Subject: Robot vacuum and mop for next year's range

Hello,

We sell small home appliances under our own brand and have them made under contract. We need a robot vacuum and mop for flats with hard floors, short carpet and pets. It is our entry model, so low cost comes before extra features. We expect to sell 100,000 a year.

It must run under furniture that stands 85 mm off the floor and between chair legs 340 mm apart. It should weigh under 2.6 kg without water, move at 0.2 m/s or more, cross 15 mm door sills and climb 15 degree ramps. It must not fall down stairs or knock furniture hard. In a room's corner it should sweep to within 20 mm of the point.

We will advertise 2,000 Pa of suction, 28 W at full suction, and 100 minutes per charge at normal suction. The battery is 14.4 V, like the rest of our range. It should hold at least 180 ml of dust and 180 ml of water. It must not leave a puddle when it stops or stands on its dock.

It has to work with our present dock, which has two sprung pins 66 mm apart under the robot and gives 19 V at 0.6 A. It must also take our adapter's 5.5 x 2.1 mm plug, and recharge within 6 hours. Our infrared remote and phone app stay as they are.

Owners will empty it themselves, so no finger may reach a moving fan. It has to pass IEC 60335-2-2.

The maker is a plastics moulder with a hand assembly line. Its toolroom builds moulds with side slides, but not with lifters or collapsing cores.

Regards,
Product management

The designer's answer:

**What the rooms ask of it**

I allow 2.3 kg for the robot and 0.2 kg for water, so 25 N. On a 15 degree ramp the weight pulls back with 25 × sin 15° = 6.5 N. A wet cloth pressed down with about 3 N adds some 1.5 N of drag. Two wheels of 31 mm radius then need 8.0 × 0.031 / 2 = 0.12 N m each. A sill is harder, because the nose has to rise before the wheels reach it.

**Stacking it under a sofa**

The rear sets the height. A slide-on water tank lies from 3.8 to 20.2 mm above the floor. A chassis floor ends at 23 mm, and the fan stands on edge above it. Its 43.2 mm casing fits below the deck at 67.5 mm, and the top panel ends at 74 mm.

A scanning laser turret would navigate better. It stands about 20 mm proud, which makes 94 mm against the 85 mm limit, and it costs more. I use a bumper, infrared sensors and a gyro instead, and accept less orderly paths.

In plan, the bin sits between the wheels. The battery is ahead of it, between the wheel motors, with the main board on top. The body is 300 mm across. A tank inside the body would need filling above the electronics, so I keep it outside and underneath.

**Picking up dirt without a roller**

A driven roller cleans carpet better, but it winds up pet hair and needs another drive. At full suction the fan takes 15.1 W, the wheels 5.5, the side brushes 3.7, the pump 1.4 and the electronics 1.3. That is 27 W of the 28 W allowed, so a roller motor doesn't fit. The inlet is a plain 75 × 18 mm port with a rubber lip, and carpet cleaning suffers for it.

Two side brushes turn at 150 rpm, 89 mm to each side and 87 mm ahead of the centre. They reach 199 mm from the centre. With the robot against both walls the corner is 213 mm away, so about 14 mm stays unswept.

Air passes the bin, a mesh and a pleated filter, then goes straight into the fan. Three bars guard the fan port. The gaps are 4.5 mm between bars and 5.5 mm at the sides.

**Wheels that follow the floor**

Each gear case is a swing arm whose pivot lies 51.2 mm ahead of the axle. The motor sits on the pivot, so its leads hardly move. The arm drops 24 degrees, which lowers the wheel 51.2 × sin 24° = 21 mm. A vertical slide would also work, but it can jam on hair and grit.

A bought 370-size motor gives 2.5 mN m at 4,800 rpm. Three stages of 13 to 51 teeth give 60.4:1, so the wheel turns at 79 rpm and the robot moves at 0.26 m/s. At an estimated 73% efficiency the wheel has 0.11 N m running. The 0.77 A current limit allows about 12 mN m at the motor and 0.53 N m at the wheel. The ramp's 0.12 N m is slightly above the running value but under a quarter of the limit's, enough for short climbs.

At that limit the last pinion carries 0.15 N m at 3.9 mm, or 38 N. Its root stress is 38 / (4.5 × 0.6 × 0.3) = 47 MPa, against about 65 MPa for acetal. Running, it is 10 MPa, against some 25 MPa in fatigue. Acetal gears run on nylon ones. A 688 ball bearing carries the axle beside the wheel.

The spring pulls with about 8.2 N at a 30 mm lever, which gives 4.8 N at the wheel. Running thrust adds 0.11 / 0.0512 = 2.1 N. The sum stays below the estimated 7.7 N that each wheel carries without the tank, so the arm rests on its upper stop. At higher thrust it leaves the stop and lifts the body a little.

**Sills, stairs and furniture**

The bumper's lower edge is 16.5 mm up and clears a 15 mm sill. The chassis's bevelled edge and two ramped skids beside the caster then lift the nose. If both wheels meet the sill squarely, friction alone would need a coefficient of tan 59° = 1.7. As common rubber alone grips at only about 0.5, the tyre has twelve lugs across its full width, to hook over the sill. A square edge would enter gaps of 2.6 mm by only 2.6 / (tan 31° + tan 59°) = 1.1 mm. The gaps are therefore 6 mm wide, which has room for 2.6 mm of the edge, and 2.5 mm deep. Whether the lugs hold, in the soft rubber that the ramp calls for, has to be found by trial, and they are louder on hard floors.

Three downward sensors watch the front and both front sides. The front one lies 25 mm ahead of the caster's contact point, but only 15 mm after reversing, when the caster has swung forward. Braking takes 11 mm, so the software must then start slowly. Nothing looks down at the rear, so the software may reverse only over ground just crossed.

The bumper gives 4 mm rearward and 2 mm sideways, and trips a switch after about 1.3 mm. From 0.26 m/s, braking at 3 m/s² takes 11 mm, more than the stroke left. Five infrared pairs behind the window must slow the robot first. An object they miss is still struck at about 0.23 m/s; if tests find that hard, the robot must run slower.

**Water that stops when the robot stops**

A wick is cheapest, but it goes on wetting the floor at rest. A water pump would bring water into the body. I put a small air pump in the body and let it pressurise the tank. Two silicone umbrella valves let water out onto the cloth. They should open at about 0.012 bar, while a full tank's 14 mm of water gives 0.0014 bar.

**One set of moulds for 100,000 a year**

At this volume the plastic pieces are injection moulded. The body, bin and tank are ABS; the gear cases, latches and caster fork are acetal. Hooks such as the tank's prongs and the cloth channel's lips each have a window above or below, so the mould closes through it without lifters. Foam, felt and cloth are die-cut. The charge contacts are stamped brass.

**Power, boards and leads**

Four 18650 cells give 14.4 V × 2.5 Ah = 36 Wh. The charger puts in 0.55 A, so a charge takes 4.5 hours plus the tail. Both the dock contacts and the side jack feed it. A 4 A fuse and a rocker switch protect and cut the motor supply.

The fan, pump, switch and jack leads run beside the bin well in moulded forks to sockets round the main board. The contacts' three-way plugs don't fit the two-way brush sockets beside them. The battery lead has a loop, so the pack comes out before it is unplugged.

**Assembly and service**

The wheel arms are built first and laid into the chassis from above, under their housings. Brush drives, fan, duct, pump and board follow. The finished top goes on with six screws from below, then the bumper, battery and brushes. The 68 screws cost labour, but they let every drive be replaced.

The owner lifts the bin out under the lid. Two off-centre keys let it in one way only. The tank slides off to the rear, and the brushes and caster roller pull out by hand.

**Against the brief**

- Height: met, 74.4 mm of 85 mm, over the buttons with their play.
- Width: met, 300 mm across and 301 mm from front to rear, for a gap of 340 mm; the bristles bend.
- Mass: not shown. 2.3 kg of the 2.6 kg is an allowance; the pieces have to be added up.
- Speed: met, 0.26 m/s against 0.2.
- Sills: to be tested, and the greatest risk, most of all with the tank on: its front edge hangs 6 mm below the belly, 3.8 mm above the floor, and alone would catch. Four ramped skids on the belly, just ahead of that edge, come down to 2.5 mm to lift it over.
- Ramps: torque is met for short climbs. Grip is to be tested, above all at the foot of the ramp: there the tank's rear edge touches the floor, and mainly the springs press the wheels down. The wheels hang 16 mm lower there, so each spring is 9.2 mm shorter and pulls with 8.2 - 9.2 × 0.26 = 5.8 N, which leaves 5.8 × 27 / 49 = 3.2 N at the wheel. Pushing with half of the 8.0 N needed, 31 + 16 = 47 mm below the pivot, adds 4.0 × 47 / 49 = 3.8 N. The tyre then has to grip at 4.0 / (3.2 + 3.8) = 0.57, and common rubber's 0.5 would slip. I specify soft natural rubber of about 45 Shore A, which may wear faster; the test has to show that it grips at 0.8 or more.
- Stairs and furniture: to be tested, with the limits named above.
- Corners: met, 14 mm of 20.
- Short carpet and pet hair: to be tested. If the plain port picks up too little, it needs a roller, and the buyer's leave for more power.
- Suction: the fan is rated at 2,000 Pa; the value at the inlet is to be tested.
- Power: 27 W of 28 W at the rated loads, too close to call until measured; a stuck wheel draws more for a moment.
- Running time: to be tested. 36 Wh / 21.6 W gives 100 minutes with no reserve for ageing, so larger cells or a slower fan are needed.
- Dust: to be tested. 100 × 58.5 × 38 mm, less the inlet chimney, is about 200 ml to the brim, but the flap's swing needs some 16 ml, which leaves little over the 180.
- Water: met. 16,600 mm² × 11.7 mm up to the sunk filler, less fittings, is about 190 ml, over the 180.
- No puddles: to be tested, also while charging warms the tank, as its trapped air swells and pushes water out.
- Dock and adapter: spacing and plug are met, with contacts 66 mm apart and a 5.5 × 2.1 mm socket. The pins' height, polarity and distance from the nose have to be asked of the buyer.
- Remote and app: receivers and radio are planned, but not in the model yet; to be tested.
- Recharge in 6 hours: to be tested.
- Fan guard: met, with gaps of 5.5 mm at most; the test finger is 12 mm thick.
- IEC 60335-2-2: to be tested.
- Tooling limit: not shown for every piece; the toolroom has to check each mould's draw.
- Cost: not costed.

I hold back the robot's release until it has crossed a 15 mm sill and climbed the ramp with the tank on.

design.py (build123d, millimetres) builds the pieces and their assembly, and ends with product, the parts list, where each made piece names the folder of its shop programs. Its other words: bodies: what moves as one, the first standing still; joins: how the copies of a body hold; joints: a tree, each at 0 in the pose drawn; stops: copies that meet at the end of a range; couples: gears, screws, belts and cables; followers: pushed along until they touch; rolls: how it runs on the floor; springs: their two ends; cables: drawn only; order: each copy with the way it comes from, and how far; show: about six seconds of the product at work; along: threaded on before the wire is fixed; limbs: a latch, tab or flap that bends as part of its piece; yearly: how many are made in a year; spec: the ratings, loads, sizes and flows of such a product; drives: what moves each axis. Part 1 of 4:

FILE: design.py
"""Robot vacuum and mop. The front is +Y; copies are numbered left (1), then right (2)."""
import math
from functools import cache

from build123d import *


# Moulding and screws
WALL, SKIN, THIN = 3.0, 2.5, 2.0  # pan and shell; panels and bumper; bin
DRAFT, RIB_DRAFT, PIN_DRAFT = 1.0, 0.6, 0.5
PILOT = {2: 1.55, 2.2: 1.75, 2.6: 2.05, 2.9: 2.3}  # thread-forming screw: its hole in a boss
CLEAR = {2.2: 2.5, 2.6: 2.9, 2.9: 3.3}
BOSS = {2: 4.4, 2.2: 4.8, 2.6: 5.4, 2.9: 6.0}
SIDES = (-1, 1)
CUT = Mode.SUBTRACT

# Body
BODY_R, HEIGHT = 150, 74
FLOOR, SHELF, DECK = 10, 20.5, 67.5  # undersides of the pan, of the floor over the tank and of the deck
FLOOR_TOP, SHELF_TOP, DECK_TOP = FLOOR + WALL, SHELF + SKIN, DECK + WALL
PAN_R, PAN_BEVEL, PAN_REAR = 137, 6, -52.8
FLANGE_R, PLATE_R = 143, 146.7  # chassis edge, front and rear
SKIRT_Z, SKIRT_R = 16, 142.3
LEDGE_TOP, DECK_R = 66.6, 126
BAND_R, BAND_Z = 138, 68.4  # inner edge of the sloping band round the panel
FRONT_OPEN_Y, FRONT_OPEN_Z = 24, 56  # the shell is open behind the bumper
TANK_BAY_Y = -44
SHELL_SCREWS = [(s * x, y) for x, y in ((49, 107), (129, -3), (90, -86)) for s in SIDES]
POST_TOP, POST_D, POST_BORE = 44, 10.2, 6.6
VENT_X, VENT_W, VENT_H, VENT_ZS = 49, 28, 2.6, (28.5, 33.5, 38.5, 43.5)
PANEL_X, PANEL_Y, PANEL_W, PANEL_TOP = 141, -22, 26, 57.6  # wall for power switch and socket
ROCKER_Z, JACK_Z = 32, 49  # the socket stands high, where a nut driver reaches it
ROCKER_HOLE, JACK_HOLE, JACK_FLAT = (19.2, 12.9), 8.2, 3.5  # for a KCD1 rocker, and an M8 panel socket with its flat
PANEL_T = 2.6
SPRUE_AT, SPRUE_TOP = (0, 42), 71.3  # a pad on the deck that takes the sprue

# Top panel
TOP_R, TOP_FLAT_R, TOP_EDGE_Z = 137.5, 118, 72.2
TOP_UNDER = HEIGHT - SKIN
SEAM_Y, SEAM = 62, 1.4
RING_Y, RING_IN, RING_OUT, TRIM_T = 71, 41.5, 52.5, 0.5
KEY_IN, KEY_OUT, KEY_ANGLE = 43.3, 50.3, 29
KEY_R, KEY_TRAVEL = (KEY_IN + KEY_OUT) / 2, 0.3
KEY_PLAY = 0.3  # between the flange and the fascia, so that no tolerance presses the switch
HOOD_R, HOOD_Y, HOOD_Z, HOOD_RISE = 24, -124, 73.8, 1.2  # the hood begins at y and z, and rises by an angle
HINGE_X, HINGE_Y, HINGE_Z, HINGE_W, HINGE_PIN, LID_OPEN = 65, 76.5, 68.6, 22, 3, 95
NECK_R, NECK_T, HINGE_HALF = HINGE_Y - SEAM_Y + SEAM / 2, 3.8, HINGE_W / 2 + 3
FASCIA_SCREWS = [(s * x, y) for x, y in ((88, 70), (44, 69), (28, 88)) for s in SIDES]  # one each side of a hinge arm takes the lid's stop
CUP_Z = 65  # where the fascia's bosses stand
MAGNET_AT, MAGNET_Z, MAGNET_D = (0, -116), 69.4, 8
BUZZER = (-14.5, 66.7)
LID_PADS = [(s * 78, -84) for s in SIDES]
HOLD_DOWNS = [(s * 39.3, s * 40.7, 0, 8) for s in SIDES]  # ribs that keep the bin on its seal

# Bumper
BUMPER_Y, BUMPER_Z, BUMPER_TRAVEL, BUMPER_SWAY = 7, 20.2, 4, 2  # it gives rearward, and to either side
WINDOW_Z, WINDOW_H, WINDOW_END = 44.5, 18, 11.5  # the end is an angle from +X
WINDOW_GAP, WINDOW_GATE = 0.12, 8  # glue line, and a flat for the gate
WINDOW_T, WINDOW_LAP, BACKING_R, APERTURE_END = 2, 2.5, 146.2, 32  # the rebate that the window is bonded into
RUBBER_Z, RUBBER_H, RUBBER_END, RUBBER_PROUD = 29.5, 4, 9.3, 1.2
STRIP_Z, STRIP_T = 16.5, 2  # passes over a 15 mm sill, with the play of bumper and caster taken up
STRIP_R, STRIP_ANGLES, STRIP_BOSS_TOP = 145.2, (20, 52, 90, 128, 160), 28.5
GUIDE_X, GUIDE_Y, GUIDE_D, GUIDE_EAR = 139.6, 22, 3, 144.6  # pegs that the springs seat in V notches
BUMP_R, BUMP_ANGLE, BUMP_Z, BUMP_GAP = 132, 60, 28, 0.3  # the switches point outward, and feel nose and flank
PUSH_X, PUSH_Y, PUSH_Z, PUSH_L, PUSH_D = 26, 126, 31.7, 17, 6  # bumper springs

# Detector switch with a long plunger, lying on its side
SWITCH_L, SWITCH_W, SWITCH_FACE, SWITCH_PITCH = 12.8, 5.8, 5, 6.5
SWITCH_FREE, SWITCH_TRAVEL, SWITCH_BORE = 4.8, 4.5, 5.9  # it trips at 0.8: after 1.3 of the bumper's stroke, at 2.4 N
DROP_PRESS = 1.5  # how far a hanging arm presses its switch

# Wheel modules
TRACK, WHEEL_R, WHEEL_W, RIM_R = 220, 31, 15, 27
TREADS, TREAD_GAP, TREAD_DEPTH = 12, 6, 2.5  # lugs that hook over a sill's edge
PINION_Z, GEAR_Z, SHIFT, MODULE, LAST_MODULE = 13, 51, 0.3, 0.5, 0.6
STAGE = MODULE * (PINION_Z + GEAR_Z) / 2
ARM = 2 * STAGE + LAST_MODULE * (PINION_Z + GEAR_Z) / 2
ARM_X, ARM_R, NOSE_R, DROP = 83.5, 18.5, 16.3, 24  # the motor's face, the case's radii, degrees of swing
CASE_T, CASE_W = 2, 16
COVER_W = CASE_W + CASE_T
FIRST_W, SECOND_W, OUTPUT_W = 3.1, 6.7, 10.8  # where each large gear begins, from the motor's face
CASE_SCREWS = [(-13.2, 0), (38.5, 15.3), (38.5, -15.3)]
SLEEVE_R, STUB_R, BEARING_D, AXLE_D, AXLE_FLATS, AXLE_END = 14, 4, 16, 8, 6, 29
MOTOR_D, MOTOR_L, MOTOR_PITCH, MOTOR_TAPPED = 24.4, 30.8, 17, 3.8  # size 370 motor, two M3 at 17
HUB_W = TRACK / 2 - WHEEL_W / 2 - ARM_X
LUG_W, LUG_T, LUG_EYE = 5, 3, 30
FIN_T, FIN_R, FIN_W = 3, 27.5, 15.5  # the fin that works the drop switch: it stands upright when the wheel hangs
TUNNEL = (82.2, 104.6, -19.8, 68.6)  # room for the arm
ARCH = (101.2, 119.3, -33.5, 37)  # room for the wheel
HOUSING_T, TUNNEL_TOP, ARCH_TOP = 2.2, 50.5, 64.1
ROOF = TUNNEL_TOP + HOUSING_T
HOUSING_SCREWS, EAR_T = [(77, 30), (90, -25.2), (112, 42.6)], 3.4
SPIGOTS, SPIGOT_D, SPIGOT_H = HOUSING_SCREWS[::2], 4.2, 1.2  # line up the two halves of the pivot's seats
SPRING_X, SPRING_Z, ANCHOR_Y, SPRING_D = ARM_X + LUG_T / 2, WHEEL_R + LUG_EYE, -14, 8
EYE_BACK = LUG_W / 2 + 0.5  # the spring's front hook, behind the pivot
SPRING_L = ARM - EYE_BACK - ANCHOR_Y
DROP_X, DROP_Y = 96, ARM - FIN_T / 2 + 0.1 + DROP_PRESS - SWITCH_FREE - SWITCH_FACE

# Caster
CASTER_Y, TRAIL, ROLLER_R, ROLLER_W = 109.5, 5, 8, 14
FORK_R, FORK_Z, CASTER_ROOF, CASTER_WELL = 15, 17.8, 26, 31.4
STEM_D, JOURNAL_D, STEM_L, STEM_PLAY = 3, 4, 16.5, 0.2  # the journal's shoulder stops on the well's roof, and sets the play
CASTER_AXLE_D, AXLE_STUB, CHEEK_T, AXLE_BARB = 3, 2, 2.4, 0.45
SKID_X, SKID_T, SKID = 20, 2.4, [(129.2, FLOOR), (116, 3.5), (101, 3.5), (93.5, FLOOR)]  # ramps that lift the nose onto a sill; y and z
TANK_SKID_XS, TANK_SKID = (62, 120), [(-14, FLOOR), (-38, 2.5), (-50, 2.5), (-50, FLOOR)]  # ramps that lift the tank's front edge over it

# Side brushes
BRUSH_X, BRUSH_Y, BRUSH_R, BRUSH_POSE = 89, 87, 75, {-1: 80, 1: -6}
HUB_R, HUB_TOP, SLEEVE_END, TUFT_ROOT, TUFT_D = 10.5, 8.8, 25, 11, 3
TUFT_Z, TUFT_SLOPE, POST_SQUARE, POST_Z = 6.3, 4.1, 5, 5
CORE_D, CORE_Z, CORE_TOP, CATCH_Z, CATCH = 10.2, 3.8, 16, 14.8, 0.5  # the hub's hard core, and the nibs that it snaps over
DRIVE_OFFSET, DRIVE_Z, DRIVE_TOP = 26, 17.2, 25
DRIVE_SCREWS = [(101, 80), (79, 105.5), (48, 73)]

# Battery, contacts, sensors and boards
BAY_X, BAY_Y0, BAY_Y1, BAY_TOP = 38, 22, 92.3, 32.5
BAY_Y = (BAY_Y0 + BAY_Y1) / 2
DOOR_T, DOOR_SCREWS = 2, [(s * 43.5, BAY_Y) for s in SIDES]
PACK, PACK_Z = (74, 69, 19), FLOOR + DOOR_T  # four 18650 cells side by side, with their straps and protection board
PACK_LEAD, PLUG_Z, PLUG_H = (0, 28), 31.5, 7.8  # the pack's socket, and the plug in it
CONTACT_X, CONTACT_W, CONTACT_L, CONTACT_T, TAB_W, TAB_H = 33, 14, 14, 0.5, 4.8, 12  # the tabs are 4.8 x 0.5 blades for push-on terminals
TAB_BARB, TAB_BARB_Z, TAB_BARB_L = 0.4, WALL + 0.05, 2
DETENT_D, DETENT_Z, TERMINAL_Z, TERMINAL_L = 1.5, 8.7, 5.7, 15
CLIFF_R, CLIFF_ANGLES, CLIFF_L, CLIFF_W, CLIFF_SEAT, CLIFF_EAR = 130, (155, 90, 25), 16, 6, 20, 13
PCB_T = 1.6
MAIN_X, MAIN_Y0, MAIN_Y1, MAIN_Z = 42, 24, 106, 40
MAIN_SCREWS = [(s * 29, y) for y in (38, 84) for s in SIDES]
MAIN_NOTCH = (-6, 6, MAIN_Y0 - 2, 32)  # for the battery's lead
KEYS_X, KEYS_Y0, KEYS_Y1, KEYS_Z, KEYS_SCREWS = 33, 104, 122, 60.6, [(s * 29, 112) for s in SIDES]
TACT_H = 4.3
EYES_IN, EYES_OUT, EYES_END, EYES_Z = 125.5, 138.5, 36, 41
EYES_R, EYE_ANGLES, EYES_BOSS_ANGLES = 132, (42, 66, 90, 114, 138), (50, 98, 130)
SHROUD_ROOF, SHROUD_TOP = 50.6, 52.6
EYES_SOCKET, KEYS_SOCKET = (128.3, 78), (4, 108)  # radius and angle; x and y
LANES, LANE_Z, CLIP_YS = (62, 66), 56, (-22, 8)  # leads that run beside the bin well
LOOP_Z = 64  # leads that arch into the tall sockets

# Sockets on the main board: the middle of the row of pins, its angle, the JST series and the ways.
EDGE_X, EDGE_Y = 38.5, 102
SOCKETS = {
    "battery": (0, 47, 180, "VH", 3), "jack": (EDGE_X, 33, 90, "PH", 2), "switch": (36, 46, 90, "VH", 2),
    "fan": (-EDGE_X, 33, -90, "PH", 4), "pump": (-EDGE_X, 43, -90, "PH", 2),
    "front cliff": (3, EDGE_Y, 180, "ZH", 3), "eyes": (16.5, EDGE_Y, 180, "ZH", 10), "keys": (KEYS_SOCKET[0], 90, 180, "ZH", 6),
    **{f"{hand} {use}": (s * EDGE_X, y, s * 90, series, ways) for s, hand in zip(SIDES, ("left", "right"))
       for use, y, series, ways in (("wheel", 62, "PH", 6), ("cliff", 82, "ZH", 3), ("drop", 88.6, "ZH", 2), ("brush", 95.2, "PH", 2), ("bump", EDGE_Y, "ZH", 2))},
    **{f"{hand} contact": (s * 30, EDGE_Y, 180, "PH", 3) for s, hand in zip(SIDES, ("left", "right"))},  # their plugs fit no brush socket
}

# Air path
INLET_L, INLET_W, INLET_Y, INLET_RECESS, COLLAR_T, COLLAR_TOP = 75, 18, 3.5, 3, 3.2, 21
FRAME = (-48, 48, -17, 17)
INLET_SCREWS = [(x, -12.5) for x in (-30, 0, 30)]
WELL_X, WELL_Y0, WELL_Y1, WELL_T = 56, -62.3, 19.2, 2.8
BIN_X, BIN_Y0, BIN_Y1, BIN_TOP, CHIMNEY_TOP = 52, -60.8, 18.5, 63, 35
BIN_LID_Z, BIN_LIFT = BIN_TOP + 2, 50  # the gasket lies between
FLAP_PEGS, FLAP_OPEN = [(s * 25, -11) for s in SIDES], 55
FILTER, FILTER_Y, MESH_T, FILTER_FOAM = (80, 10, 36), -54, 2, 3  # foam round the filter's edge seals it and holds it in its slot
NIB_Z, NIB_Y, NIB_L, CATCH_END, CATCH_OPEN = 49, -21, 14, 43, 4  # the lid's catch, on the right
KNUCKLE_X, KNUCKLE_R, KNUCKLE_Y, KNUCKLE_W, BIN_LID_OPEN = -54.2, 2, 15, 5, 185  # its hinge, on the left
BIN_KEY_X, BIN_KEY_Y, BLOCK_TOP = 55.3, -45.3, 56  # a bin that is turned round stands on its keys, and the lid stays open
BAIL_X, BAIL_Y, BAIL_Z, BAIL_D, BAIL_REACH = 30, -21, 68.4, 1.6, 28
FAN_Z, FAN_R, FAN_Y, FAN_W, PORT_D, SEAL_D = 45.2, 21.6, -66.8, 20, 26, 33
GUARD_W, GUARD_PITCH = 2, 6.5  # three bars keep fingers out of the fan when the bin is out
FAN_SCREWS, FAN_SEAT = [(-29, -77), (21, -95)], 31
MOUNT_D, MOUNT_WAIST, MOUNT_POST = 10.4, 7.6, FAN_SEAT + 5.6  # rubber mounts; their screws tighten on the top of the post
DUCT_X0, DUCT_X1, DUCT_Y, DUCT_ROOF, DUCT_SCREWS = 31, 67, -66.4, 46.5, [(72, -76), (26, -126)]

# Water
TANK_R, TANK_X, TANK_Y = 149, 132.5, -53
# The cloth is drawn as cut, into the tank, tapes and flap that squeeze it on the floor; the wheels' springs limit its load to about 3 N.
CLOTH_T, CLOTH_TOP = 4, 3  # as cut, and as squeezed
TAPE_T, SEAT_T, TANK_T, TANK_WALL, TANK_RIM = 1.1, 0.3, 1.6, 2, 18.6
TANK_Z = CLOTH_TOP + TAPE_T - SEAT_T
TANK_FLOOR, TANK_TOP = TANK_Z + TANK_T, TANK_RIM + TANK_T
POCKET_X, POCKET_Y = 96, -75
CHANNEL_X, CHANNEL_Y, CHANNEL_TOP, CHANNEL_T = 129.5, -45, 9.2, 1
BEAD_Y, BEAD_Z, BEAD_D, BEAD_FLAP, BEAD_ROOM, BEAD_MOUTH = -49, 6.2, 3, 12, 3.5, 1.6
LIP_L, LIP_PITCH, LIP_COUNT = 14, 33, 8  # the channel's lips, each under a window for the mould
LATCH_Y, LATCH_X, LATCH_TRAVEL, LATCH_SPRING_D = -60.5, 106, 3, 4
PRONG_X0, PRONG_X1, BARB_X, BARB_Y, PRONG_Y, PRONG_Z0, PRONG_Z1 = 113, 121, 110.5, -62.5, -68, FLOOR, 17.5
LEAD_L, LEAD_H = 2, 0.8  # lead-in under each prong's nose and on the tank's ribs
DRIPS, DRIP_D, DRIP_HOLE, DRIP_PORTS = [(s * 48.5, -97) for s in SIDES], 14.4, 3, (2.8, 4.2)
DRIP_RECESS, DRIP_FLOOR, DRIP_PRELOAD, DRIP_OPEN = 1, 1, 0.3, 12
SPARE_SEATS, SPARE_SEAT, DIMPLE_AT = [(s * 66.5, -64.5) for s in SIDES], (38, 14), (-90, -97)
DIRECTOR_W, DIRECTOR_H = 0.7, 0.4  # the ridge that melts in the weld
TAPE_R, TAPE_W, TAPE_ANGLES = 134, 14, (13.5, 45)
PLUG_R, PLUG_ANGLE, PLUG_L, PLUG_W, PLUG_T, FILLER_D = 135, -49, 42, 16, 1.5, 10
AIR_X, AIR_Z, HOSE_D, HOSE_BORE = -90, 15.8, 5, 3  # height and hose
SEAT_Y, SEAT_D, SEAT_HOLE, SEAT_POCKET = PAN_REAR + 1.3, 8.2, 6, 11.8  # the air seat's flange, in the pan's rear wall
HOSE_END, HOSE_Y, VALVE_HOLE = -46.8, -42, HOSE_BORE + 0.3
PUMP_X, PUMP_Y, PUMP_Z, PUMP_SEAT = -70, -54, 32.5, 31
PUMP_SCREWS = [(PUMP_X + s * 13.5, -72) for s in SIDES]


def polar(r, angle, centre=(0, 0)):
    return centre[0] + r * math.cos(math.radians(angle)), centre[1] + r * math.sin(math.radians(angle))


def lean(height, angle=DRAFT):
    return height * math.tan(math.radians(angle))


def both(points):
    """Points of the right side, for the left and then the right."""
    return [(s * x, y) for s in SIDES for x, y in points]


def mirrored(rooms):
    """Rooms (x0, x1, y0, y1) of the right side, for both sides."""
    return [(s * x0, s * x1, y0, y1) for s in SIDES for x0, x1, y0, y1 in rooms]


def grown(room, by):
    x0, x1, y0, y1 = room
    return x0 - by, x1 + by, y0 - by, y1 + by


STRIP_SCREWS = [polar(STRIP_R, a) for a in STRIP_ANGLES]
BUMP_SWITCHES = [Rot(0, 0, s * (BUMP_ANGLE - 90)) * Pos(0, BUMP_R, BUMP_Z) for s in SIDES]
DROP_SWITCHES = [Pos(s * DROP_X, DROP_Y, ROOF) for s in SIDES]
EYES_SCREWS = [polar(EYES_R, a) for a in EYES_BOSS_ANGLES]
KEY_ANGLES = (90 + KEY_ANGLE / 2, 90 - KEY_ANGLE / 2)
KEYS = [polar(KEY_R, a, (0, RING_Y)) for a in KEY_ANGLES]
CLIFFS = [Location((*polar(CLIFF_R, a), 0), a + (90 if a <= 90 else -90)) for a in CLIFF_ANGLES]
CLIFF_SCREWS = [tuple((place * Pos(CLIFF_EAR, 0)).position)[:2] for place in CLIFFS]
BIN_Z = SHELF_TOP
BIN_FLOOR = BIN_Z + THIN
FILTER_Z, FILTER_SLOT = BIN_TOP - FILTER[2], FILTER[0] / 2 + FILTER_FOAM - 1  # the foam is squeezed by a third
BLOCK_Y = BIN_Y0 + BIN_Y1 - BIN_KEY_Y
INLET = (-INLET_L / 2, INLET_L / 2, INLET_Y - INLET_W / 2, INLET_Y + INLET_W / 2)
PLUG_PLACE = Location((*polar(PLUG_R, PLUG_ANGLE), 0), PLUG_ANGLE + 90)
FILLER_X = (PLUG_L - PLUG_W) / 2
LIPS = [(k - (LIP_COUNT - 1) / 2) * LIP_PITCH for k in range(LIP_COUNT)]
TAPE_PLACES = [Rot(0, 0, s * sum(TAPE_ANGLES) / 2) for s in SIDES]

# Ribs
DECK_RIBS = [(-70, 70, -100, -98), (-45, 45, 74, 76), *mirrored([
    (69, 71, -100, 54), (70, 112, -52, -50), (44, 46, 74, 100), (24, 26, -120, -68), (25, 70, -76, -74), (12, 70, 26, 28), (12, 70, 52, 54)])]
REAR_RIBS = [(-86, -19, -111, -109), (70, 99, -100, -98), (-47, -45, -130, -68), (-21, -19, -138, -110), (17, 19, -138, -104),
             *mirrored([(98, 100, -99, -56), (99, 118, -76, -74)])]
BIN_RIBS = [(-WELL_X - 1, WELL_X + 1, -36, -34.2), *mirrored([(x, x + 1.8, PAN_REAR + 2, FRAME[2] - 1) for x in (11, 35)])]
BIN_GUIDES, BIN_GUIDE_TOP = mirrored([(44, 46, BIN_Y1 - 0.6, WELL_Y1 + 1), *[(BIN_X - 0.55, WELL_X + 1, y, y + 1.8) for y in (-36, 10)]]), 40
UPSTANDS = [(PLATE_R, 184, 243), (PLATE_R, 257, 263), (PLATE_R, 300, 343), (PAN_R, 11, 51), (PAN_R, 129, 169)]  # radius, and two angles
UPSTAND_TOP = 38


# Features that recur
def taper(z0, z1, angle=DRAFT, mode=Mode.ADD, sketch=None):
    """Extrudes the last sketch from height z0 to z1. It narrows on the way by the draft, or widens if that is negative."""
    prisms = extrude(sketch, amount=abs(z1 - z0), dir=(0, 0, 1 if z1 > z0 else -1), mode=Mode.PRIVATE).solids()
    if angle:
        walls = [[f for f in p.faces() if abs(f.normal_at().Z) < 0.5] for p in prisms]
        prisms = [p.draft(faces, Plane.XY, angle if z1 > z0 else -angle) for p, faces in zip(prisms, walls)]
    add([Pos(0, 0, z0) * p for p in prisms], mode=mode)


def rect(x0, x1, y0, y1, r=0, mode=Mode.ADD):
    """A rectangle between its edges, with corner radius r."""
    with Locations(((x0 + x1) / 2, (y0 + y1) / 2)):
        if r:
            RectangleRounded(abs(x1 - x0), abs(y1 - y0), r, mode=mode)
        else:
            Rectangle(abs(x1 - x0), abs(y1 - y0), mode=mode)


def outline(points, mode=Mode.ADD):
    """A face through points; a point given as [x, y] in a list lies on an arc between its neighbours."""
    ring, edges = [*points, points[0]], []
    for before, here, after in zip([None, *ring], ring, ring[1:]):
        if isinstance(here, list):
            edges.append(Edge.make_three_point_arc(before, tuple(here), after))
        elif not isinstance(after, list):
            edges.append(Edge.make_line(here, after))
    face = Face(Wire(edges))
    add(face if face.normal_at().Z > 0 else -face, mode=mode)


def sector(r0, r1, a0, a1, centre=(0, 0), mode=Mode.ADD):
    """Part of a ring, from angle a0 to a1."""
    at = lambda r, a: polar(r, a, centre)
    outline([at(r0, a0), at(r1, a0), [*at(r1, (a0 + a1) / 2)], at(r1, a1), at(r0, a1), [*at(r0, (a0 + a1) / 2)]], mode)


def belt(r0, r1, length):
    """The outline round two circles, the first at the origin and the second on +X."""
    a = math.degrees(math.acos((r0 - r1) / length))
    outline([polar(r0, -a), polar(r1, -a, (length, 0)), [length + r1, 0], polar(r1, a, (length, 0)), polar(r0, a), [-r0, 0]])


def pad(room, z0, z1, r=0, angle=DRAFT, mode=Mode.ADD):
    """A drafted block or pocket over room = (x0, x1, y0, y1)."""
    with BuildSketch() as plan:
        rect(*room, r)
    taper(z0, z1, angle, mode, plan.sketch)


def ribs(rooms, z0, z1, angle=RIB_DRAFT, mode=Mode.ADD):
    """Drafted ribs or slots over several rooms, which may cross."""
    with BuildSketch() as plan:
        for room in rooms:
            rect(*room)
    taper(z0, z1, angle, mode, plan.sketch)


def posts(points, d, z0, z1, angle=RIB_DRAFT, mode=Mode.ADD):
    """Round drafted posts or wells, d across at z0."""
    with BuildSketch() as plan:
        with Locations(*points):
            Circle(d / 2)
    taper(z0, z1, angle, mode, plan.sketch)


def holes(points, d, z0, z1):
    posts(points, d, z0, z1, 0, CUT)


def pilots(points, screw, mouth, floor):
    """Cored holes for thread-forming screws; they have their size at the middle of the thread."""
    posts(points, PILOT[screw] + 0.05, mouth, floor, PIN_DRAFT, CUT)


def bosses(points, screw, root, tip, floor):
    """Bosses for thread-forming screws, cored from the tip to the height floor."""
    posts(points, BOSS[screw], tip, root, -RIB_DRAFT)
    pilots(points, screw, tip, floor)


def turned(profile, mode=Mode.ADD):
    """Revolves a profile of (r, z) points about Z."""
    with BuildSketch(Plane.XZ) as section:
        outline(profile)
    revolve(section.sketch, Axis.Z, mode=mode)


def rod(start, way, d, length, mode=Mode.ADD):
    """A pin or cross hole along any direction."""
    with BuildSketch(Plane(start, z_dir=way)) as end:
        Circle(d / 2)
    extrude(end.sketch, length, mode=mode)


def teeth(module, count, shift, thinning=0.06):
    """A spur gear's outline: 20 degree involute flanks, one tooth on +X."""
    pitch, pressure = module * count / 2, math.radians(20)
    base, root, tip = pitch * math.cos(pressure), pitch + module * (shift - 1.25), pitch + module * (shift + 1)
    involute = lambda a: math.tan(a) - a
    thick = module * (math.pi / 2 + 2 * shift * math.tan(pressure)) - thinning
    half = lambda r: math.degrees(thick / (2 * pitch) + involute(pressure) - involute(math.acos(min(base / r, 1))))
    low = max(base, root)
    mid, points = (low + tip) / 2, []
    for a in (k * 360 / count for k in range(count)):
        flank = [polar(low, a - half(low)), [*polar(mid, a - half(mid))], polar(tip, a - half(tip)),
                 polar(tip, a + half(tip)), [*polar(mid, a + half(mid))], polar(low, a + half(low))]
        points += [polar(root, a - half(low)), *flank, polar(root, a + half(low))] if base > root else flank
    outline(points)


# The skin
def wall_r(z):
    """The radius of the outer wall, which leans in by the draft."""
    return BODY_R - lean(z - BUMPER_Z)


def rim(z):
    """The outer profile of bumper and rear wall: up from z, over the lip and down the sloping band."""
    return [(wall_r(z), z), (wall_r(66), 66), (148.3, 69.8), [147.4, 70.9], (146, 71.3), [144.7, 71.1], (143.6, 70.5), (143, 70.1), (BAND_R, BAND_Z)]


def behind(y, z, angle):
    """Keeps what lies behind a wall that passes y at height z, and leans back by the angle."""
    split(bisect_by=Plane((0, y, z), z_dir=(0, *polar(1, angle))), keep=Keep.BOTTOM)


@cache
def shell_skin():
    with BuildPart() as skin:
        turned([(0, SKIRT_Z), *rim(SKIRT_Z), (DECK_R + 3, BAND_Z), (DECK_R, DECK_TOP), (0, DECK_TOP)])
        behind(0.5, SKIRT_Z, DRAFT)
        turned([(0, SKIRT_Z), (SKIRT_R, SKIRT_Z), (SKIRT_R - lean(LEDGE_TOP - SKIRT_Z), LEDGE_TOP), (DECK_R + 5, LEDGE_TOP), (DECK_R, DECK_TOP), (0, DECK_TOP)])
    return skin.part


@cache
def shell_room():
    low, ledge = SKIRT_Z - 1, LEDGE_TOP - WALL
    with BuildPart() as room:
        turned([(0, low), (wall_r(low) - WALL, low), (wall_r(66) - WALL, 66), (145, 67.8), (BAND_R + 0.5, BAND_Z - WALL), (DECK_R + 2, BAND_Z - WALL), (DECK_R - 1, DECK), (0, DECK)])
        behind(0.5 - WALL, SKIRT_Z, DRAFT)
        turned([(0, low), (SKIRT_R - WALL, low), (SKIRT_R - WALL - lean(ledge - low), ledge), (DECK_R + 4, ledge), (DECK_R - 1, DECK), (0, DECK)])
    return room.part


@cache
def make_shell():
    with BuildPart() as shell:
        add(shell_skin())
        add(shell_room(), mode=CUT)
        # Room for the chassis flange, the bumper's sensors and the tank
        posts([(0, 0)], 2 * FLANGE_R + 0.8, SKIRT_Z - 1, SHELF_TOP, mode=CUT)
        pad((-160, 160, FRONT_OPEN_Y, 160), SKIRT_Z, FRONT_OPEN_Z, mode=CUT)
        pad((-170, 170, -170, TANK_BAY_Y + 6), SKIRT_Z - 1, SHELF, angle=48, mode=CUT)
        # Notch for the power switch, and the vents
        pad((PANEL_X - 1, 160, PANEL_Y - PANEL_W / 2 - 0.6, PANEL_Y + PANEL_W / 2 + 0.6), SKIRT_Z - 1, PANEL_TOP + 0.3, angle=RIB_DRAFT, mode=CUT)
        with BuildSketch(Plane.XZ.offset(DECK_R)):
            with Locations(*[(s * VENT_X, z) for s in SIDES for z in VENT_ZS]):
                SlotOverall(VENT_W, VENT_H)
        extrude(amount=BODY_R - DECK_R, mode=CUT)
        # Openings for the bin and the buttons
        pad((-WELL_X - 0.5, WELL_X + 0.5, WELL_Y0 - 0.5, WELL_Y1 + 0.5), DECK - 1, DECK_TOP + 1, 2, mode=CUT)
        with BuildSketch():
            sector(KEY_IN - 1.5, KEY_OUT + 1.5, 88 - KEY_ANGLE, 92 + KEY_ANGLE, (0, RING_Y))
        taper(DECK - 1, DECK_TOP + 1, mode=CUT)
        posts([(BUZZER[0] + dx, SEAM_Y + dy) for dx in (-4, 0, 4) for dy in (0, 4)], 2.4, DECK - 1, DECK_TOP, mode=CUT)  # sound holes under the seam
        # Slots and pin seats for the lid's hinges
        for x in (-HINGE_X, HINGE_X):
            pad((x - HINGE_HALF - 2, x + HINGE_HALF + 2, HINGE_Y - 4, HINGE_Y + 5), DECK, DECK - 3)
            pad((x - HINGE_W / 2 - 0.4, x + HINGE_W / 2 + 0.4, HINGE_Y - NECK_R - NECK_T - 1, HINGE_Y + 2.9), DECK - 4, DECK_TOP + 1, mode=CUT)
            with BuildSketch(Plane.YZ.offset(x)):
                with Locations((HINGE_Y, HINGE_Z + 2)):
                    SlotCenterToCenter(4, HINGE_PIN + 0.3, rotation=90)
            extrude(amount=HINGE_HALF + 0.3, both=True, mode=CUT)
        # Cups for the fascia's screws and the catch magnet
        posts(FASCIA_SCREWS, 10.4, DECK, CUP_Z - 2, DRAFT)
        posts(FASCIA_SCREWS, 6.2, CUP_Z, DECK_TOP, -DRAFT, CUT)
        holes(FASCIA_SCREWS, CLEAR[2.6], CUP_Z - 2, CUP_Z)
        posts([MAGNET_AT], MAGNET_D + 4, DECK, MAGNET_Z - 3.8, DRAFT)
        holes([MAGNET_AT], MAGNET_D + 3.6, MAGNET_Z - 0.2, DECK_TOP)
        holes([MAGNET_AT], MAGNET_D + 0.15, MAGNET_Z - 2.2, MAGNET_Z)
        # Bosses for the chassis and the two boards
        bosses(SHELL_SCREWS[:2] + SHELL_SCREWS[4:], 2.9, DECK + 0.5, POST_TOP, DECK - 0.5)
        bosses(SHELL_SCREWS[2:4], 2.9, LEDGE_TOP - 0.2, POST_TOP, LEDGE_TOP - WALL)
        bosses(KEYS_SCREWS, 2.6, DECK, KEYS_Z + PCB_T, DECK + 0.6)
        bosses(EYES_SCREWS, 2.6, LEDGE_TOP - 0.5, SHROUD_TOP, LEDGE_TOP - WALL)
        posts([SPRUE_AT], 7, DECK_TOP, SPRUE_TOP)
        ribs(DECK_RIBS, DECK, DECK - 6)
    return shell.part


def panel():
    """The round top that fascia and lid are cut from: flat, with a crowned edge and a seat for the ring."""
    crown = (TOP_FLAT_R + TOP_R) / 2, HEIGHT - (HEIGHT - TOP_EDGE_Z) / 4
    turned([(0, TOP_UNDER), (TOP_FLAT_R + 6, TOP_UNDER), [131, TOP_UNDER - 0.35], (TOP_R, TOP_EDGE_Z - 2), (TOP_R - 0.04, TOP_EDGE_Z), [*crown], (TOP_FLAT_R, HEIGHT), (0, HEIGHT)])
    with BuildSketch() as seat:
        with Locations((0, RING_Y)):
            Circle(RING_OUT + 0.25)
            Circle(RING_IN - 0.25, mode=CUT)
    taper(HEIGHT - TRIM_T, HEIGHT + 1, 0, CUT, seat.sketch)


def key_window(gap=0.25, mode=Mode.ADD):
    sector(KEY_IN - gap, KEY_OUT + gap, 90 - KEY_ANGLE - 0.1, 90 + KEY_ANGLE + 0.1, (0, RING_Y), mode)


@cache
def make_fascia():
    with BuildPart() as fascia:
        panel()
        split(bisect_by=Plane((0, SEAM_Y + SEAM / 2, 0), z_dir=(0, 1, 0)))
        with BuildSketch():
            key_window()
        taper(TOP_UNDER - 1, HEIGHT, 0, CUT)
        bosses(FASCIA_SCREWS, 2.6, TOP_UNDER, CUP_Z, TOP_UNDER + 0.6)
        # Pads that trap the hinge pins
        pads = [(HINGE_X + s * (HINGE_W / 2 + 0.5), HINGE_X + s * HINGE_HALF, HINGE_Y - 1.3, HINGE_Y + 1.3) for s in SIDES]
        ribs(mirrored(pads), TOP_UNDER, HINGE_Z + HINGE_PIN / 2 + 0.15, DRAFT)
    return fascia.part


def neck_sides():
    """The drafted flanks of a hinge arm."""
    with BuildPart() as sides:
        pad((-HINGE_W / 2, HINGE_W / 2, -30, 30), 3, -20, angle=RIB_DRAFT)
    return sides.part


@cache
def gooseneck():
    """One hinge arm of the lid, about its pin: it swings round the fascia's edge."""
    back, front, outer = 1.55, 2.4, NECK_R + NECK_T
    foot, toe = back + lean(NECK_R, RIB_DRAFT), front - lean(outer, RIB_DRAFT)
    with BuildPart() as arm:
        with BuildSketch(Plane.YZ):
            outline([(-outer, TOP_UNDER - HINGE_Z + 0.5), (-outer, 0), [*polar(outer, 225)], (toe, -math.sqrt(outer**2 - toe**2)),
                     (front, 0), [(front - back) / 2, (front + back) / 2], (-back, 0), (-foot, -math.sqrt(NECK_R**2 - foot**2)), [*polar(NECK_R, 225)], (-NECK_R, 0), (-NECK_R, TOP_UNDER - HINGE_Z + 0.5)])
        extrude(amount=HINGE_W, both=True)
        add(neck_sides(), mode=Mode.INTERSECT)
        rod((-HINGE_HALF, 0, 0), (1, 0, 0), HINGE_PIN, 2 * HINGE_HALF)
    return arm.part


@cache
def make_lid():
    with BuildPart() as lid:
        panel()
        split(bisect_by=Plane((0, SEAM_Y - SEAM / 2, 0), z_dir=(0, -1, 0)))
        # Finger hood at the rear edge
        with BuildPart():
            rod((0, HOOD_Y + 3, HOOD_Z - HOOD_R - lean(3, HOOD_RISE)), (0, *polar(-1, -HOOD_RISE)), 2 * HOOD_R, 25)
            turned([(0, TOP_EDGE_Z - 0.6), (TOP_R - 0.2, TOP_EDGE_Z - 0.6), (TOP_R - 0.3, HEIGHT + 1), (0, HEIGHT + 1)], Mode.INTERSECT)
        rod((0, -DECK_R, TOP_UNDER - 0.15 - HOOD_R), (0, *polar(-1, -HOOD_RISE)), 2 * HOOD_R, 15, CUT)
        with Locations(*[(s * HINGE_X, HINGE_Y, HINGE_Z) for s in SIDES]):
            add(gooseneck())
        # Rest pads, ribs on the bin's lid, and the magnet's seat
        posts(LID_PADS, 3, TOP_UNDER, DECK_TOP)
        ribs(HOLD_DOWNS, TOP_UNDER, BIN_LID_Z + THIN + 0.1)
        posts([MAGNET_AT], MAGNET_D + 2.8, TOP_UNDER, MAGNET_Z)
        holes([MAGNET_AT], MAGNET_D + 0.15, MAGNET_Z, MAGNET_Z + 2)
    return lid.part


@cache
def make_ring_trim(side):
    """The arc of the ring that lies on the fascia (1) or on the lid (-1), about the ring's centre."""
    edge = SEAM_Y - RING_Y + side * SEAM / 2
    with BuildPart() as trim:
        with BuildSketch():
            Circle(RING_OUT)
            Circle(RING_IN, mode=CUT)
            rect(-60, 60, edge, edge - side * 70, mode=CUT)
            if side > 0:
                with Locations((0, -RING_Y)):
                    key_window(mode=CUT)
            fillet(vertices(), 0.3)
        extrude(amount=TRIM_T)
    return trim.part


@cache
def make_button():
    """About its stem, with the ring's centre on -X."""
    half, centre, flange = KEY_ANGLE / 2 - 0.25, (-KEY_R, 0), TOP_UNDER - KEY_PLAY
    with BuildPart() as button:
        with BuildSketch():
            sector(KEY_IN, KEY_OUT, -half, half, centre)
            fillet(vertices(), 0.6)
        taper(flange, HEIGHT + 0.1)
        chamfer(faces().sort_by(Axis.Z)[-1].edges(), 0.25)
        with BuildSketch():  # retaining flange
            sector(KEY_IN - 1, KEY_OUT + 1, -half, half, centre)
        taper(flange - 1, flange, 0)
        with BuildSketch():
            sector(KEY_IN + 1.4, KEY_OUT - 1.4, 1.8 - half, half - 1.8, centre)
        taper(flange - 1, HEIGHT - 1.7, mode=CUT)
        with BuildSketch():  # stem
            rect(-2.8, 2.8, -0.8, 0.8)
        taper(HEIGHT - 1.6, KEYS_Z + PCB_T + TACT_H, RIB_DRAFT)
    return button.part


@cache
def band(z, height, end, r0, r1, slope=5):
    """A band with round ends across the front, from angle end to 180 - end; its edges open outward by the slope."""
    half = lambda r: height / 2 + lean(r - wall_r(z), slope)
    with BuildPart() as body:
        with BuildSketch(Plane.XZ.rotated((0, 0, end))):
            outline([(r0, z - half(r0)), (r1, z - half(r1)), (r1, z + half(r1)), (r0, z + half(r0))])
        revolve(axis=Axis.Z, revolution_arc=180 - 2 * end)
        for angle, turn in ((end, 1), (180 - end, -1)):
            with BuildSketch(Plane.XZ.rotated((0, 0, angle))):
                outline([(r0, z), (r1, z), (r1, z + half(r1)), (r0, z + half(r0))])
            revolve(axis=Axis((0, 0, z), (*polar(turn, angle), 0)), revolution_arc=180)
    return body.part


def bumper_wall():
    turned([(wall_r(BUMPER_Z) - SKIN, BUMPER_Z), *rim(BUMPER_Z), (BAND_R, LEDGE_TOP + 0.3), (wall_r(LEDGE_TOP) - SKIN, LEDGE_TOP)])
    split(bisect_by=Plane((0, BUMPER_Y, 0), z_dir=(0, 1, 0)))


RUBBER_SEAT, SILL = wall_r(RUBBER_Z) - 0.8, WINDOW_Z - WINDOW_H / 2
REBATE_R, PUSHER_R = wall_r(WINDOW_Z) - WINDOW_T, BUMP_R + SWITCH_FACE + SWITCH_FREE + BUMP_GAP


@cache
def make_bumper():
    with BuildPart() as bumper:
        bumper_wall()
        # The window lies in a rebate, which is open only where the sensors look out
        add(band(WINDOW_Z, WINDOW_H + 3, WINDOW_END, BACKING_R, REBATE_R + 0.5))
        add(band(WINDOW_Z, WINDOW_H, WINDOW_END, REBATE_R, 152), mode=CUT)
        add(band(WINDOW_Z, WINDOW_H - 2 * WINDOW_LAP, APERTURE_END, 145, 152), mode=CUT)
        pad((-WINDOW_GATE / 2 - 0.3, WINDOW_GATE / 2 + 0.3, REBATE_R, 152), SILL - 0.05, SILL + 1, angle=0, mode=CUT)
        add(band(RUBBER_Z, RUBBER_H, RUBBER_END, RUBBER_SEAT, 152, 12), mode=CUT)
        # Bosses for the lower strip
        with BuildSketch():
            for angle, at in zip(STRIP_ANGLES, STRIP_SCREWS):
                with Locations(Location(at, angle)):
                    Circle(BOSS[2.2] / 2)
                    rect(0, 3.2, -1.1, 1.1)
        taper(STRIP_BOSS_TOP, BUMPER_Z, RIB_DRAFT)
        pilots(STRIP_SCREWS, 2.2, BUMPER_Z, STRIP_BOSS_TOP - 1.2)
        # Switch pushers, wide enough to slide across the plungers, and spring pegs
        with BuildPart():
            x, y = polar(PUSHER_R, BUMP_ANGLE)
            with BuildSketch(Plane.XZ.offset(5 - y)):
                with Locations(*[(s * x, BUMP_Z + SWITCH_W / 2) for s in SIDES]):
                    Rectangle(9, 2)
            extrude(amount=-20, taper=-RIB_DRAFT)
            turned([(PUSHER_R, BUMPER_Z), (REBATE_R + 0.5, BUMPER_Z), (REBATE_R + 0.5, SILL), (PUSHER_R, SILL)], Mode.INTERSECT)
        for s in SIDES:
            with BuildSketch(Plane.XZ.offset(-PUSH_Y - PUSH_L)):
                with Locations((s * PUSH_X, PUSH_Z)):
                    Rectangle(PUSH_D + 1, 1.4)
                    Rectangle(1.4, PUSH_D)
            extrude(amount=-3)
            rod((s * PUSH_X, PUSH_Y + PUSH_L + 2.8, PUSH_Z), (0, -1, 0), 3.6, 5.8)
    return bumper.part


@cache
def make_window():
    with BuildPart() as window:
        bumper_wall()
        add(band(WINDOW_Z, WINDOW_H - 2 * WINDOW_GAP, WINDOW_END, REBATE_R, 152), mode=Mode.INTERSECT)
        pad((-WINDOW_GATE / 2, WINDOW_GATE / 2, REBATE_R + 0.1, wall_r(SILL) - 0.1), SILL + WINDOW_GAP, SILL + 1, angle=0)
    return window.part


@cache
def make_rubber_strip():
    with BuildPart() as strip:
        add(band(RUBBER_Z, RUBBER_H - 0.1, RUBBER_END, RUBBER_SEAT, wall_r(RUBBER_Z) + RUBBER_PROUD, 12))
    return strip.part


@cache
def make_lower_strip():
    under = BUMPER_Z - STRIP_T
    with BuildPart() as strip:
        turned([(PAN_R - 1, BUMPER_Z), (PAN_R - 1, under), (147.8, under), (147.9, STRIP_Z), (149.1, STRIP_Z), (149.8, STRIP_Z + 1), (149.9, BUMPER_Z)])
        split(bisect_by=Plane((0, BUMPER_Y, under), z_dir=(0, *polar(1, -DRAFT))))
        with BuildSketch():  # this edge stops on the pan, and takes the knock
            with Locations((0, BUMPER_TRAVEL)):
                SlotCenterToCenter(2 * BUMPER_SWAY, 2 * PAN_R)
        taper(STRIP_Z, BUMPER_Z, 0, CUT)
        holes(STRIP_SCREWS, CLEAR[2.2], under, BUMPER_Z)
        posts([(s * GUIDE_X, GUIDE_Y) for s in SIDES], GUIDE_D, BUMPER_Z, SHELF_TOP - 0.2, 0)  # guide pegs
    return strip.part


# The chassis and what closes it below
@cache
def pan(inset=0):
    """The belly that hangs below the flange; with an inset, the room in it."""
    r, z = PAN_R - inset, FLOOR + inset
    bevel = PAN_BEVEL - 0.6 * inset
    with BuildPart() as body:
        turned([(0, z), (r - bevel - 0.1, z), (r - 0.1, z + bevel), (r + 0.05, SHELF_TOP), (0, SHELF_TOP)])
        split(bisect_by=Plane((0, PAN_REAR + inset, SHELF), z_dir=(0, *polar(1, DRAFT))))
    return body.part


def wheel_room(side, by=0, mode=Mode.ADD):
    for room in (TUNNEL, ARCH):
        x0, x1, y0, y1 = grown(room, by)
        rect(side * x0, side * x1, y0, y1, 1 + by, mode)


def pivot_seats(side):
    """Seats for the arm's sleeve and stub; chassis and housing each carry one half."""
    rod((side * (TUNNEL[0] + 1), ARM, WHEEL_R), (-side, 0, 0), 2 * SLEEVE_R + 0.3, 5, CUT)
    rod((side * (TUNNEL[1] - 1), ARM, WHEEL_R), (side, 0, 0), 2 * STUB_R + 0.3, 4, CUT)


def door_outline(gap=0):
    rect(-BAY_X - 1.2 + gap, BAY_X + 1.2 - gap, BAY_Y0 + gap, BAY_Y1 - gap, 1)
    with Locations((0, BAY_Y)):
        SlotCenterToCenter(2 * DOOR_SCREWS[1][0], 9 - 2 * gap)


def switch_hole(place, side):
    """The outer hole of a switch, which takes its screw; the inner one takes a peg."""
    return tuple((place * Pos(side * SWITCH_PITCH / 2, 0)).position)[:2]


def switch_seat(place, side, root):
    z = place.position.Z
    bosses([switch_hole(place, side)], 2, root, z, max(root - 1, z - 6))
    posts([switch_hole(place, -side)], 1.9, z, z + 3)


def guide_notch(side):
    """Room for a peg of the bumper. Its flanks turn a push from the side into a stroke to the rear."""
    sway, back = BUMPER_SWAY + 0.1, BUMPER_TRAVEL + 0.4
    with BuildSketch(mode=Mode.PRIVATE) as notch:
        outline([(side * (GUIDE_X + x), GUIDE_Y + y) for x, y in ((0, 0), (-sway, -sway), (-sway, -back), (back, -back))])
        offset(amount=GUIDE_D / 2)
    add(notch.sketch)


@cache
def fan_port():
    """The way through the well's rear wall, between the bars of the guard."""
    with BuildPart() as port:
        with BuildSketch(Plane((0, WELL_Y0 + 1, FAN_Z), x_dir=(1, 0, 0), z_dir=(0, -1, 0))):
            Circle(PORT_D / 2)
            with GridLocations(GUARD_PITCH, 1, 3, 1):
                Rectangle(GUARD_W, 2 * PORT_D, mode=CUT)
        extrude(amount=5)
    return port.part


@cache
def panel_holes():
    with BuildPart() as ways:
        with BuildSketch(Plane.YZ.offset(PANEL_X + 1)):
            with Locations((PANEL_Y, ROCKER_Z)):
                Rectangle(*ROCKER_HOLE)
            with Locations((PANEL_Y, JACK_Z)):
                Circle(JACK_HOLE / 2)
                rect(-JACK_HOLE, JACK_HOLE, JACK_FLAT + 0.1, JACK_HOLE, mode=CUT)
        extrude(amount=-5)
    return ways.part

@cache
def make_chassis():
    root, recess = FLOOR_TOP - 0.5, FLOOR + INLET_RECESS
    with BuildPart() as chassis:
        with BuildSketch():
            Circle(PLATE_R)
            rect(-160, 160, -WALL - 0.3, 160, mode=CUT)
            Circle(FLANGE_R)
            for start in (8.5, 167.5):  # ears that carry the outer flanks of the V notches
                sector(FLANGE_R - 1, GUIDE_EAR, start, start + 4)
        taper(SHELF, SHELF_TOP, 0)
        add(pan())
        add(pan(WALL), mode=CUT)
        # Inner fittings: battery bay, caster well, bin well and inlet collar
        pad((-BAY_X - WALL, BAY_X + WALL, BAY_Y0 - WALL, BAY_Y1 + WALL), root, BAY_TOP + WALL, 3)
        posts([(0, CASTER_Y)], CASTER_WELL + 3.6, root, CASTER_ROOF + WALL, DRAFT)
        posts([(0, CASTER_Y)], 7, CASTER_ROOF, FORK_Z + STEM_L + 0.5)
        well = (-WELL_X, WELL_X, WELL_Y0, WELL_Y1)
        with BuildPart():
            with BuildSketch():
                rect(*grown(well, WELL_T), 4)
                rect(*well, 1.5, CUT)
            taper(root, DECK - 0.3, RIB_DRAFT)
            pad((-70, 70, -80, PAN_REAR + 1), root, SHELF + 1, angle=0, mode=CUT)
        with BuildPart():  # guides with lead-ins, and the blocks that a reversed bin's keys stand on
            ribs(BIN_GUIDES, root, BIN_GUIDE_TOP)
            pad(grown(BIN, -0.6), BIN_GUIDE_TOP - 4, BIN_GUIDE_TOP, angle=-35, mode=CUT)
        ribs(mirrored([(BIN_X + 0.4, WELL_X + 1, BLOCK_Y - 1.8, BLOCK_Y + 1.8)]), root, BLOCK_TOP, PIN_DRAFT)
        pad(grown(FRAME, WALL), root, recess + WALL, 5)
        pad(grown(INLET, COLLAR_T), COLLAR_TOP, recess, 6, -DRAFT)
        # Wheel wells
        with BuildSketch():
            for s in SIDES:
                wheel_room(s, HOUSING_T)
                wheel_room(s, mode=CUT)
        taper(WHEEL_R, root, -RIB_DRAFT)
        with BuildSketch():
            for s in SIDES:
                for (x, y), towards in zip(HOUSING_SCREWS, (0, 90, -90)):  # webs to the wall
                    with Locations(Location((s * x, y), towards if s > 0 else 180 - towards)):
                        rect(0, 4.2, -BOSS[2.6] / 2 + 0.2, BOSS[2.6] / 2 - 0.2)
        taper(WHEEL_R - 1, root, -RIB_DRAFT)
        posts(both(HOUSING_SCREWS), BOSS[2.6], WHEEL_R, root, -RIB_DRAFT)
        posts(both(SPIGOTS), SPIGOT_D, WHEEL_R, WHEEL_R + SPIGOT_H, 5)
        pilots(both(HOUSING_SCREWS), 2.6, WHEEL_R + SPIGOT_H, FLOOR_TOP + 0.5)
        # Posts for the shell, and bosses for drives, sensors, fan, duct, pump, inlet, door and board
        posts(SHELL_SCREWS[:4], POST_D, POST_TOP, root, -RIB_DRAFT)
        posts(SHELL_SCREWS[4:], POST_D, POST_TOP, SHELF_TOP, -RIB_DRAFT)
        bosses(both(DRIVE_SCREWS), 2.6, root, DRIVE_TOP - 2, FLOOR_TOP + 2.5)
        with BuildSketch():
            with Locations(*CLIFFS):
                RectangleRounded(CLIFF_L + 3.4, CLIFF_W + 3.4, 1.5)
                rect(CLIFF_L / 2, CLIFF_EAR, -1, 1)
        taper(CLIFF_SEAT, root, -RIB_DRAFT)
        bosses(CLIFF_SCREWS, 2.2, root, CLIFF_SEAT, CLIFF_SEAT - 6)
        posts(FAN_SCREWS, MOUNT_WAIST + 1, FAN_SEAT, SHELF_TOP, -RIB_DRAFT)
        bosses(FAN_SCREWS, 2.6, FAN_SEAT, MOUNT_POST, SHELF_TOP + 2)
        bosses(PUMP_SCREWS, 2.6, SHELF_TOP, PUMP_SEAT, SHELF_TOP)
        bosses(DUCT_SCREWS, 2.6, SHELF_TOP, DUCT_ROOF, SHELF_TOP + 1)
        bosses(MAIN_SCREWS, 2.6, BAY_TOP + WALL, MAIN_Z, BAY_TOP + 1.6)
        posts(INLET_SCREWS, BOSS[2.6], recess, COLLAR_TOP)
        posts(DOOR_SCREWS, 12.6, root, FLOOR + DOOR_T + 2.2)
        posts(DOOR_SCREWS, 6.6, root, COLLAR_TOP)
        # Seats for the bumper's switches and springs
        for s, place in zip(SIDES, BUMP_SWITCHES):
            with BuildSketch():
                with Locations(*[Location(switch_hole(place, t), s * (BUMP_ANGLE - 90)) for t in SIDES]):
                    rect(-1.2, 1.2, -1.6, 4)
            taper(BUMP_Z, root, -RIB_DRAFT)
            switch_seat(place, s, root)
            with BuildSketch():
                rect(s * PUSH_X - 5.2, s * PUSH_X + 5.2, PUSH_Y - 1.8, PUSH_Y + 5)
                rect(s * PUSH_X - 3.5, s * PUSH_X + 3.5, PUSH_Y, PUSH_Y + 6, mode=CUT)
            taper(PUSH_Z + 4, root, -RIB_DRAFT)
            pad((s * PUSH_X - 0.7, s * PUSH_X + 0.7, PUSH_Y - 1, PUSH_Y + 5), PUSH_Z - PUSH_D / 2 - 0.1, root, angle=-RIB_DRAFT)
        turned([(PAN_R - PAN_BEVEL - 0.1, FLOOR), (PAN_R + 5, FLOOR), (PAN_R + 5, FLOOR + PAN_BEVEL), (PAN_R - 0.1, FLOOR + PAN_BEVEL)], CUT)
        # Skids beside the caster, and just ahead of the tank
        for rooms, profile in (([(SKID_X, SKID_X + SKID_T, BAY_Y1, PAN_R)], SKID),
                               ([(x, x + SKID_T, CHANNEL_Y + 1, 0) for x in TANK_SKID_XS], TANK_SKID)):
            with BuildPart():
                ribs(mirrored(rooms), FLOOR, 0)
                with BuildSketch(Plane.YZ):
                    outline(profile)
                extrude(amount=PAN_R, both=True, mode=Mode.INTERSECT)
        # Ribs: on the rear floor, under the bin, and upstands that place the shell and stiffen the nose
        ribs(REAR_RIBS, SHELF_TOP, SHELF_TOP + 10)
        ribs(BIN_RIBS, BIN_Z, root, -RIB_DRAFT)
        with BuildSketch():
            for radius, start, end in UPSTANDS:
                sector(radius - 2.6, radius - 0.3, start, end)
        taper(SHELF_TOP, UPSTAND_TOP, RIB_DRAFT)
        # Forks that hold the leads
        ribs([(s * (WELL_X + 1), s * (LANES[1] + 4), y - 0.8, y + 0.8) for s in SIDES for y in CLIP_YS], LANE_Z + 4, root, -RIB_DRAFT)
        ribs([(s * x - 1.5, s * x + 1.5, y - 2, y + 2) for s in SIDES for x in LANES for y in CLIP_YS], LANE_Z - 1.6, LANE_Z + 4, -RIB_DRAFT, CUT)
        # Wall for the power switch and the charging socket
        with BuildSketch():
            rect(PANEL_X - PANEL_T, PANEL_X + 0.4, PANEL_Y - PANEL_W / 2, PANEL_Y + PANEL_W / 2 + 2)
            rect(PANEL_X, PANEL_X + 5.1, PANEL_Y + PANEL_W / 2, PANEL_Y + PANEL_W / 2 + 2.4)
            rect(PANEL_X - 8, PANEL_X - 1, PANEL_Y - PANEL_W / 2, PANEL_Y - PANEL_W / 2 + 2)
        taper(SHELF_TOP, PANEL_TOP, RIB_DRAFT)
        pad((PANEL_X, PANEL_X + 1, PANEL_Y - PANEL_W / 2 - 1, PANEL_Y + PANEL_W / 2 - 1), SHELF_TOP, PANEL_TOP, angle=0, mode=CUT)
        add(panel_holes(), mode=CUT)
        # Hollows that open downward
        pad((-BAY_X, BAY_X, BAY_Y0, BAY_Y1), FLOOR + DOOR_T, BAY_TOP, 1, RIB_DRAFT, CUT)
        with BuildSketch():
            door_outline()
        taper(FLOOR, FLOOR + DOOR_T, 0, CUT)
        pilots(DOOR_SCREWS + INLET_SCREWS, 2.6, FLOOR + DOOR_T, COLLAR_TOP - 1.5)
        posts([(0, CASTER_Y)], CASTER_WELL, FLOOR, CASTER_ROOF, DRAFT, CUT)
        holes([(0, CASTER_Y)], STEM_D - 0.04, CASTER_ROOF, MAIN_Z)
        pad(grown(FRAME, 0.25), FLOOR, recess, 3.25, mode=CUT)
        posts(SHELL_SCREWS, POST_BORE, POST_TOP - 2, FLOOR, -RIB_DRAFT, CUT)
        holes(SHELL_SCREWS, CLEAR[2.9], POST_TOP - 2, POST_TOP)
        # Ways through the floor and the walls
        pad(INLET, COLLAR_TOP, recess - 1, 3, mode=CUT)
        pad((PACK_LEAD[0] - 8, PACK_LEAD[0] + 8, PACK_LEAD[1] - 4, PACK_LEAD[1] + 4), BAY_TOP - 1, BAY_TOP + WALL, 3, 0, CUT)
        with BuildSketch():
            for s in SIDES:
                wheel_room(s)
        taper(WHEEL_R, FLOOR - 1, RIB_DRAFT, CUT)
        for s in SIDES:
            pivot_seats(s)
        posts(both([(BRUSH_X, BRUSH_Y)]), CORE_D + 3.2, FLOOR, DRIVE_Z, -RIB_DRAFT, CUT)
        with BuildSketch():
            with Locations(*CLIFFS):
                Rectangle(CLIFF_L + 0.5, CLIFF_W + 0.5)
        taper(CLIFF_SEAT, FLOOR, RIB_DRAFT, CUT)
        with BuildSketch():
            with Locations(*[(s * CONTACT_X, CASTER_Y + t * (CONTACT_L / 2 - 0.5)) for s in SIDES for t in SIDES]):
                Rectangle(TAB_W + 0.1, 1.4)
        taper(FLOOR, FLOOR_TOP, 0, CUT)
        add(fan_port(), mode=CUT)
        # Hole and counterbore for the air seat, and room for its barb
        for y, d in ((SEAT_Y, SEAT_D + 0.2), (PAN_REAR + WALL + 0.5, SEAT_HOLE)):
            rod((AIR_X, y, AIR_Z), (0, -1, 0), d, 6, CUT)
        pad((AIR_X - 4, AIR_X + 4, PAN_REAR + WALL + 0.1, HOSE_END), SEAT_POCKET, FLOOR_TOP, angle=0, mode=CUT)
        # Notches for the bumper's guide pegs and bosses
        with BuildSketch():
            for s in SIDES:
                guide_notch(s)
            r = BOSS[2.2] / 2 + 0.5
            for x, y in STRIP_SCREWS:
                rect(*grown((x - BUMPER_SWAY, x + BUMPER_SWAY, y - BUMPER_TRAVEL, y + 2 * BUMPER_TRAVEL), r), r)
        taper(SHELF - 0.1, SHELF_TOP, 0, CUT)
        # Prongs that carry the tank, each under a window for the mould
        for s in SIDES:
            pad((s * (BARB_X - 0.3), s * (PRONG_X1 + 0.3), PRONG_Y - 0.3, PAN_REAR), SHELF, SHELF_TOP, angle=0, mode=CUT)
            with BuildSketch():
                outline([(s * x, y) for x, y in ((PRONG_X0, PAN_REAR + 1), (PRONG_X0, BARB_Y), (BARB_X, BARB_Y), (BARB_X, BARB_Y - 0.8),
                                                (PRONG_X0 + 0.6, PRONG_Y), (PRONG_X1 - 0.8, PRONG_Y), (PRONG_X1, PRONG_Y + 1.5), (PRONG_X1, PAN_REAR + 1))])
            taper(PRONG_Z1, PRONG_Z0, RIB_DRAFT)
            pad((s * (PRONG_X0 + 2.4), s * (PRONG_X1 - 2.4), PRONG_Y + 3, PAN_REAR - 1), PRONG_Z0, PRONG_Z1 - SKIN, 1, mode=CUT)
        with BuildSketch(Plane.YZ):
            outline([(PRONG_Y, PRONG_Z0), (PRONG_Y + LEAD_L, PRONG_Z0), (PRONG_Y, PRONG_Z0 + LEAD_H)])
        extrude(amount=PRONG_X1, both=True, mode=CUT)
    return chassis.part


@cache
def make_battery_door():
    with BuildPart() as door:
        with BuildSketch():
            door_outline(0.25)
        taper(FLOOR, FLOOR + DOOR_T, 0)
        holes(DOOR_SCREWS, CLEAR[2.6], FLOOR, FLOOR + DOOR_T)
        pad((-28, 28, BAY_Y - 18, BAY_Y + 18), FLOOR, FLOOR + 0.3, 2, 0, CUT)  # seat for the rating label
    return door.part
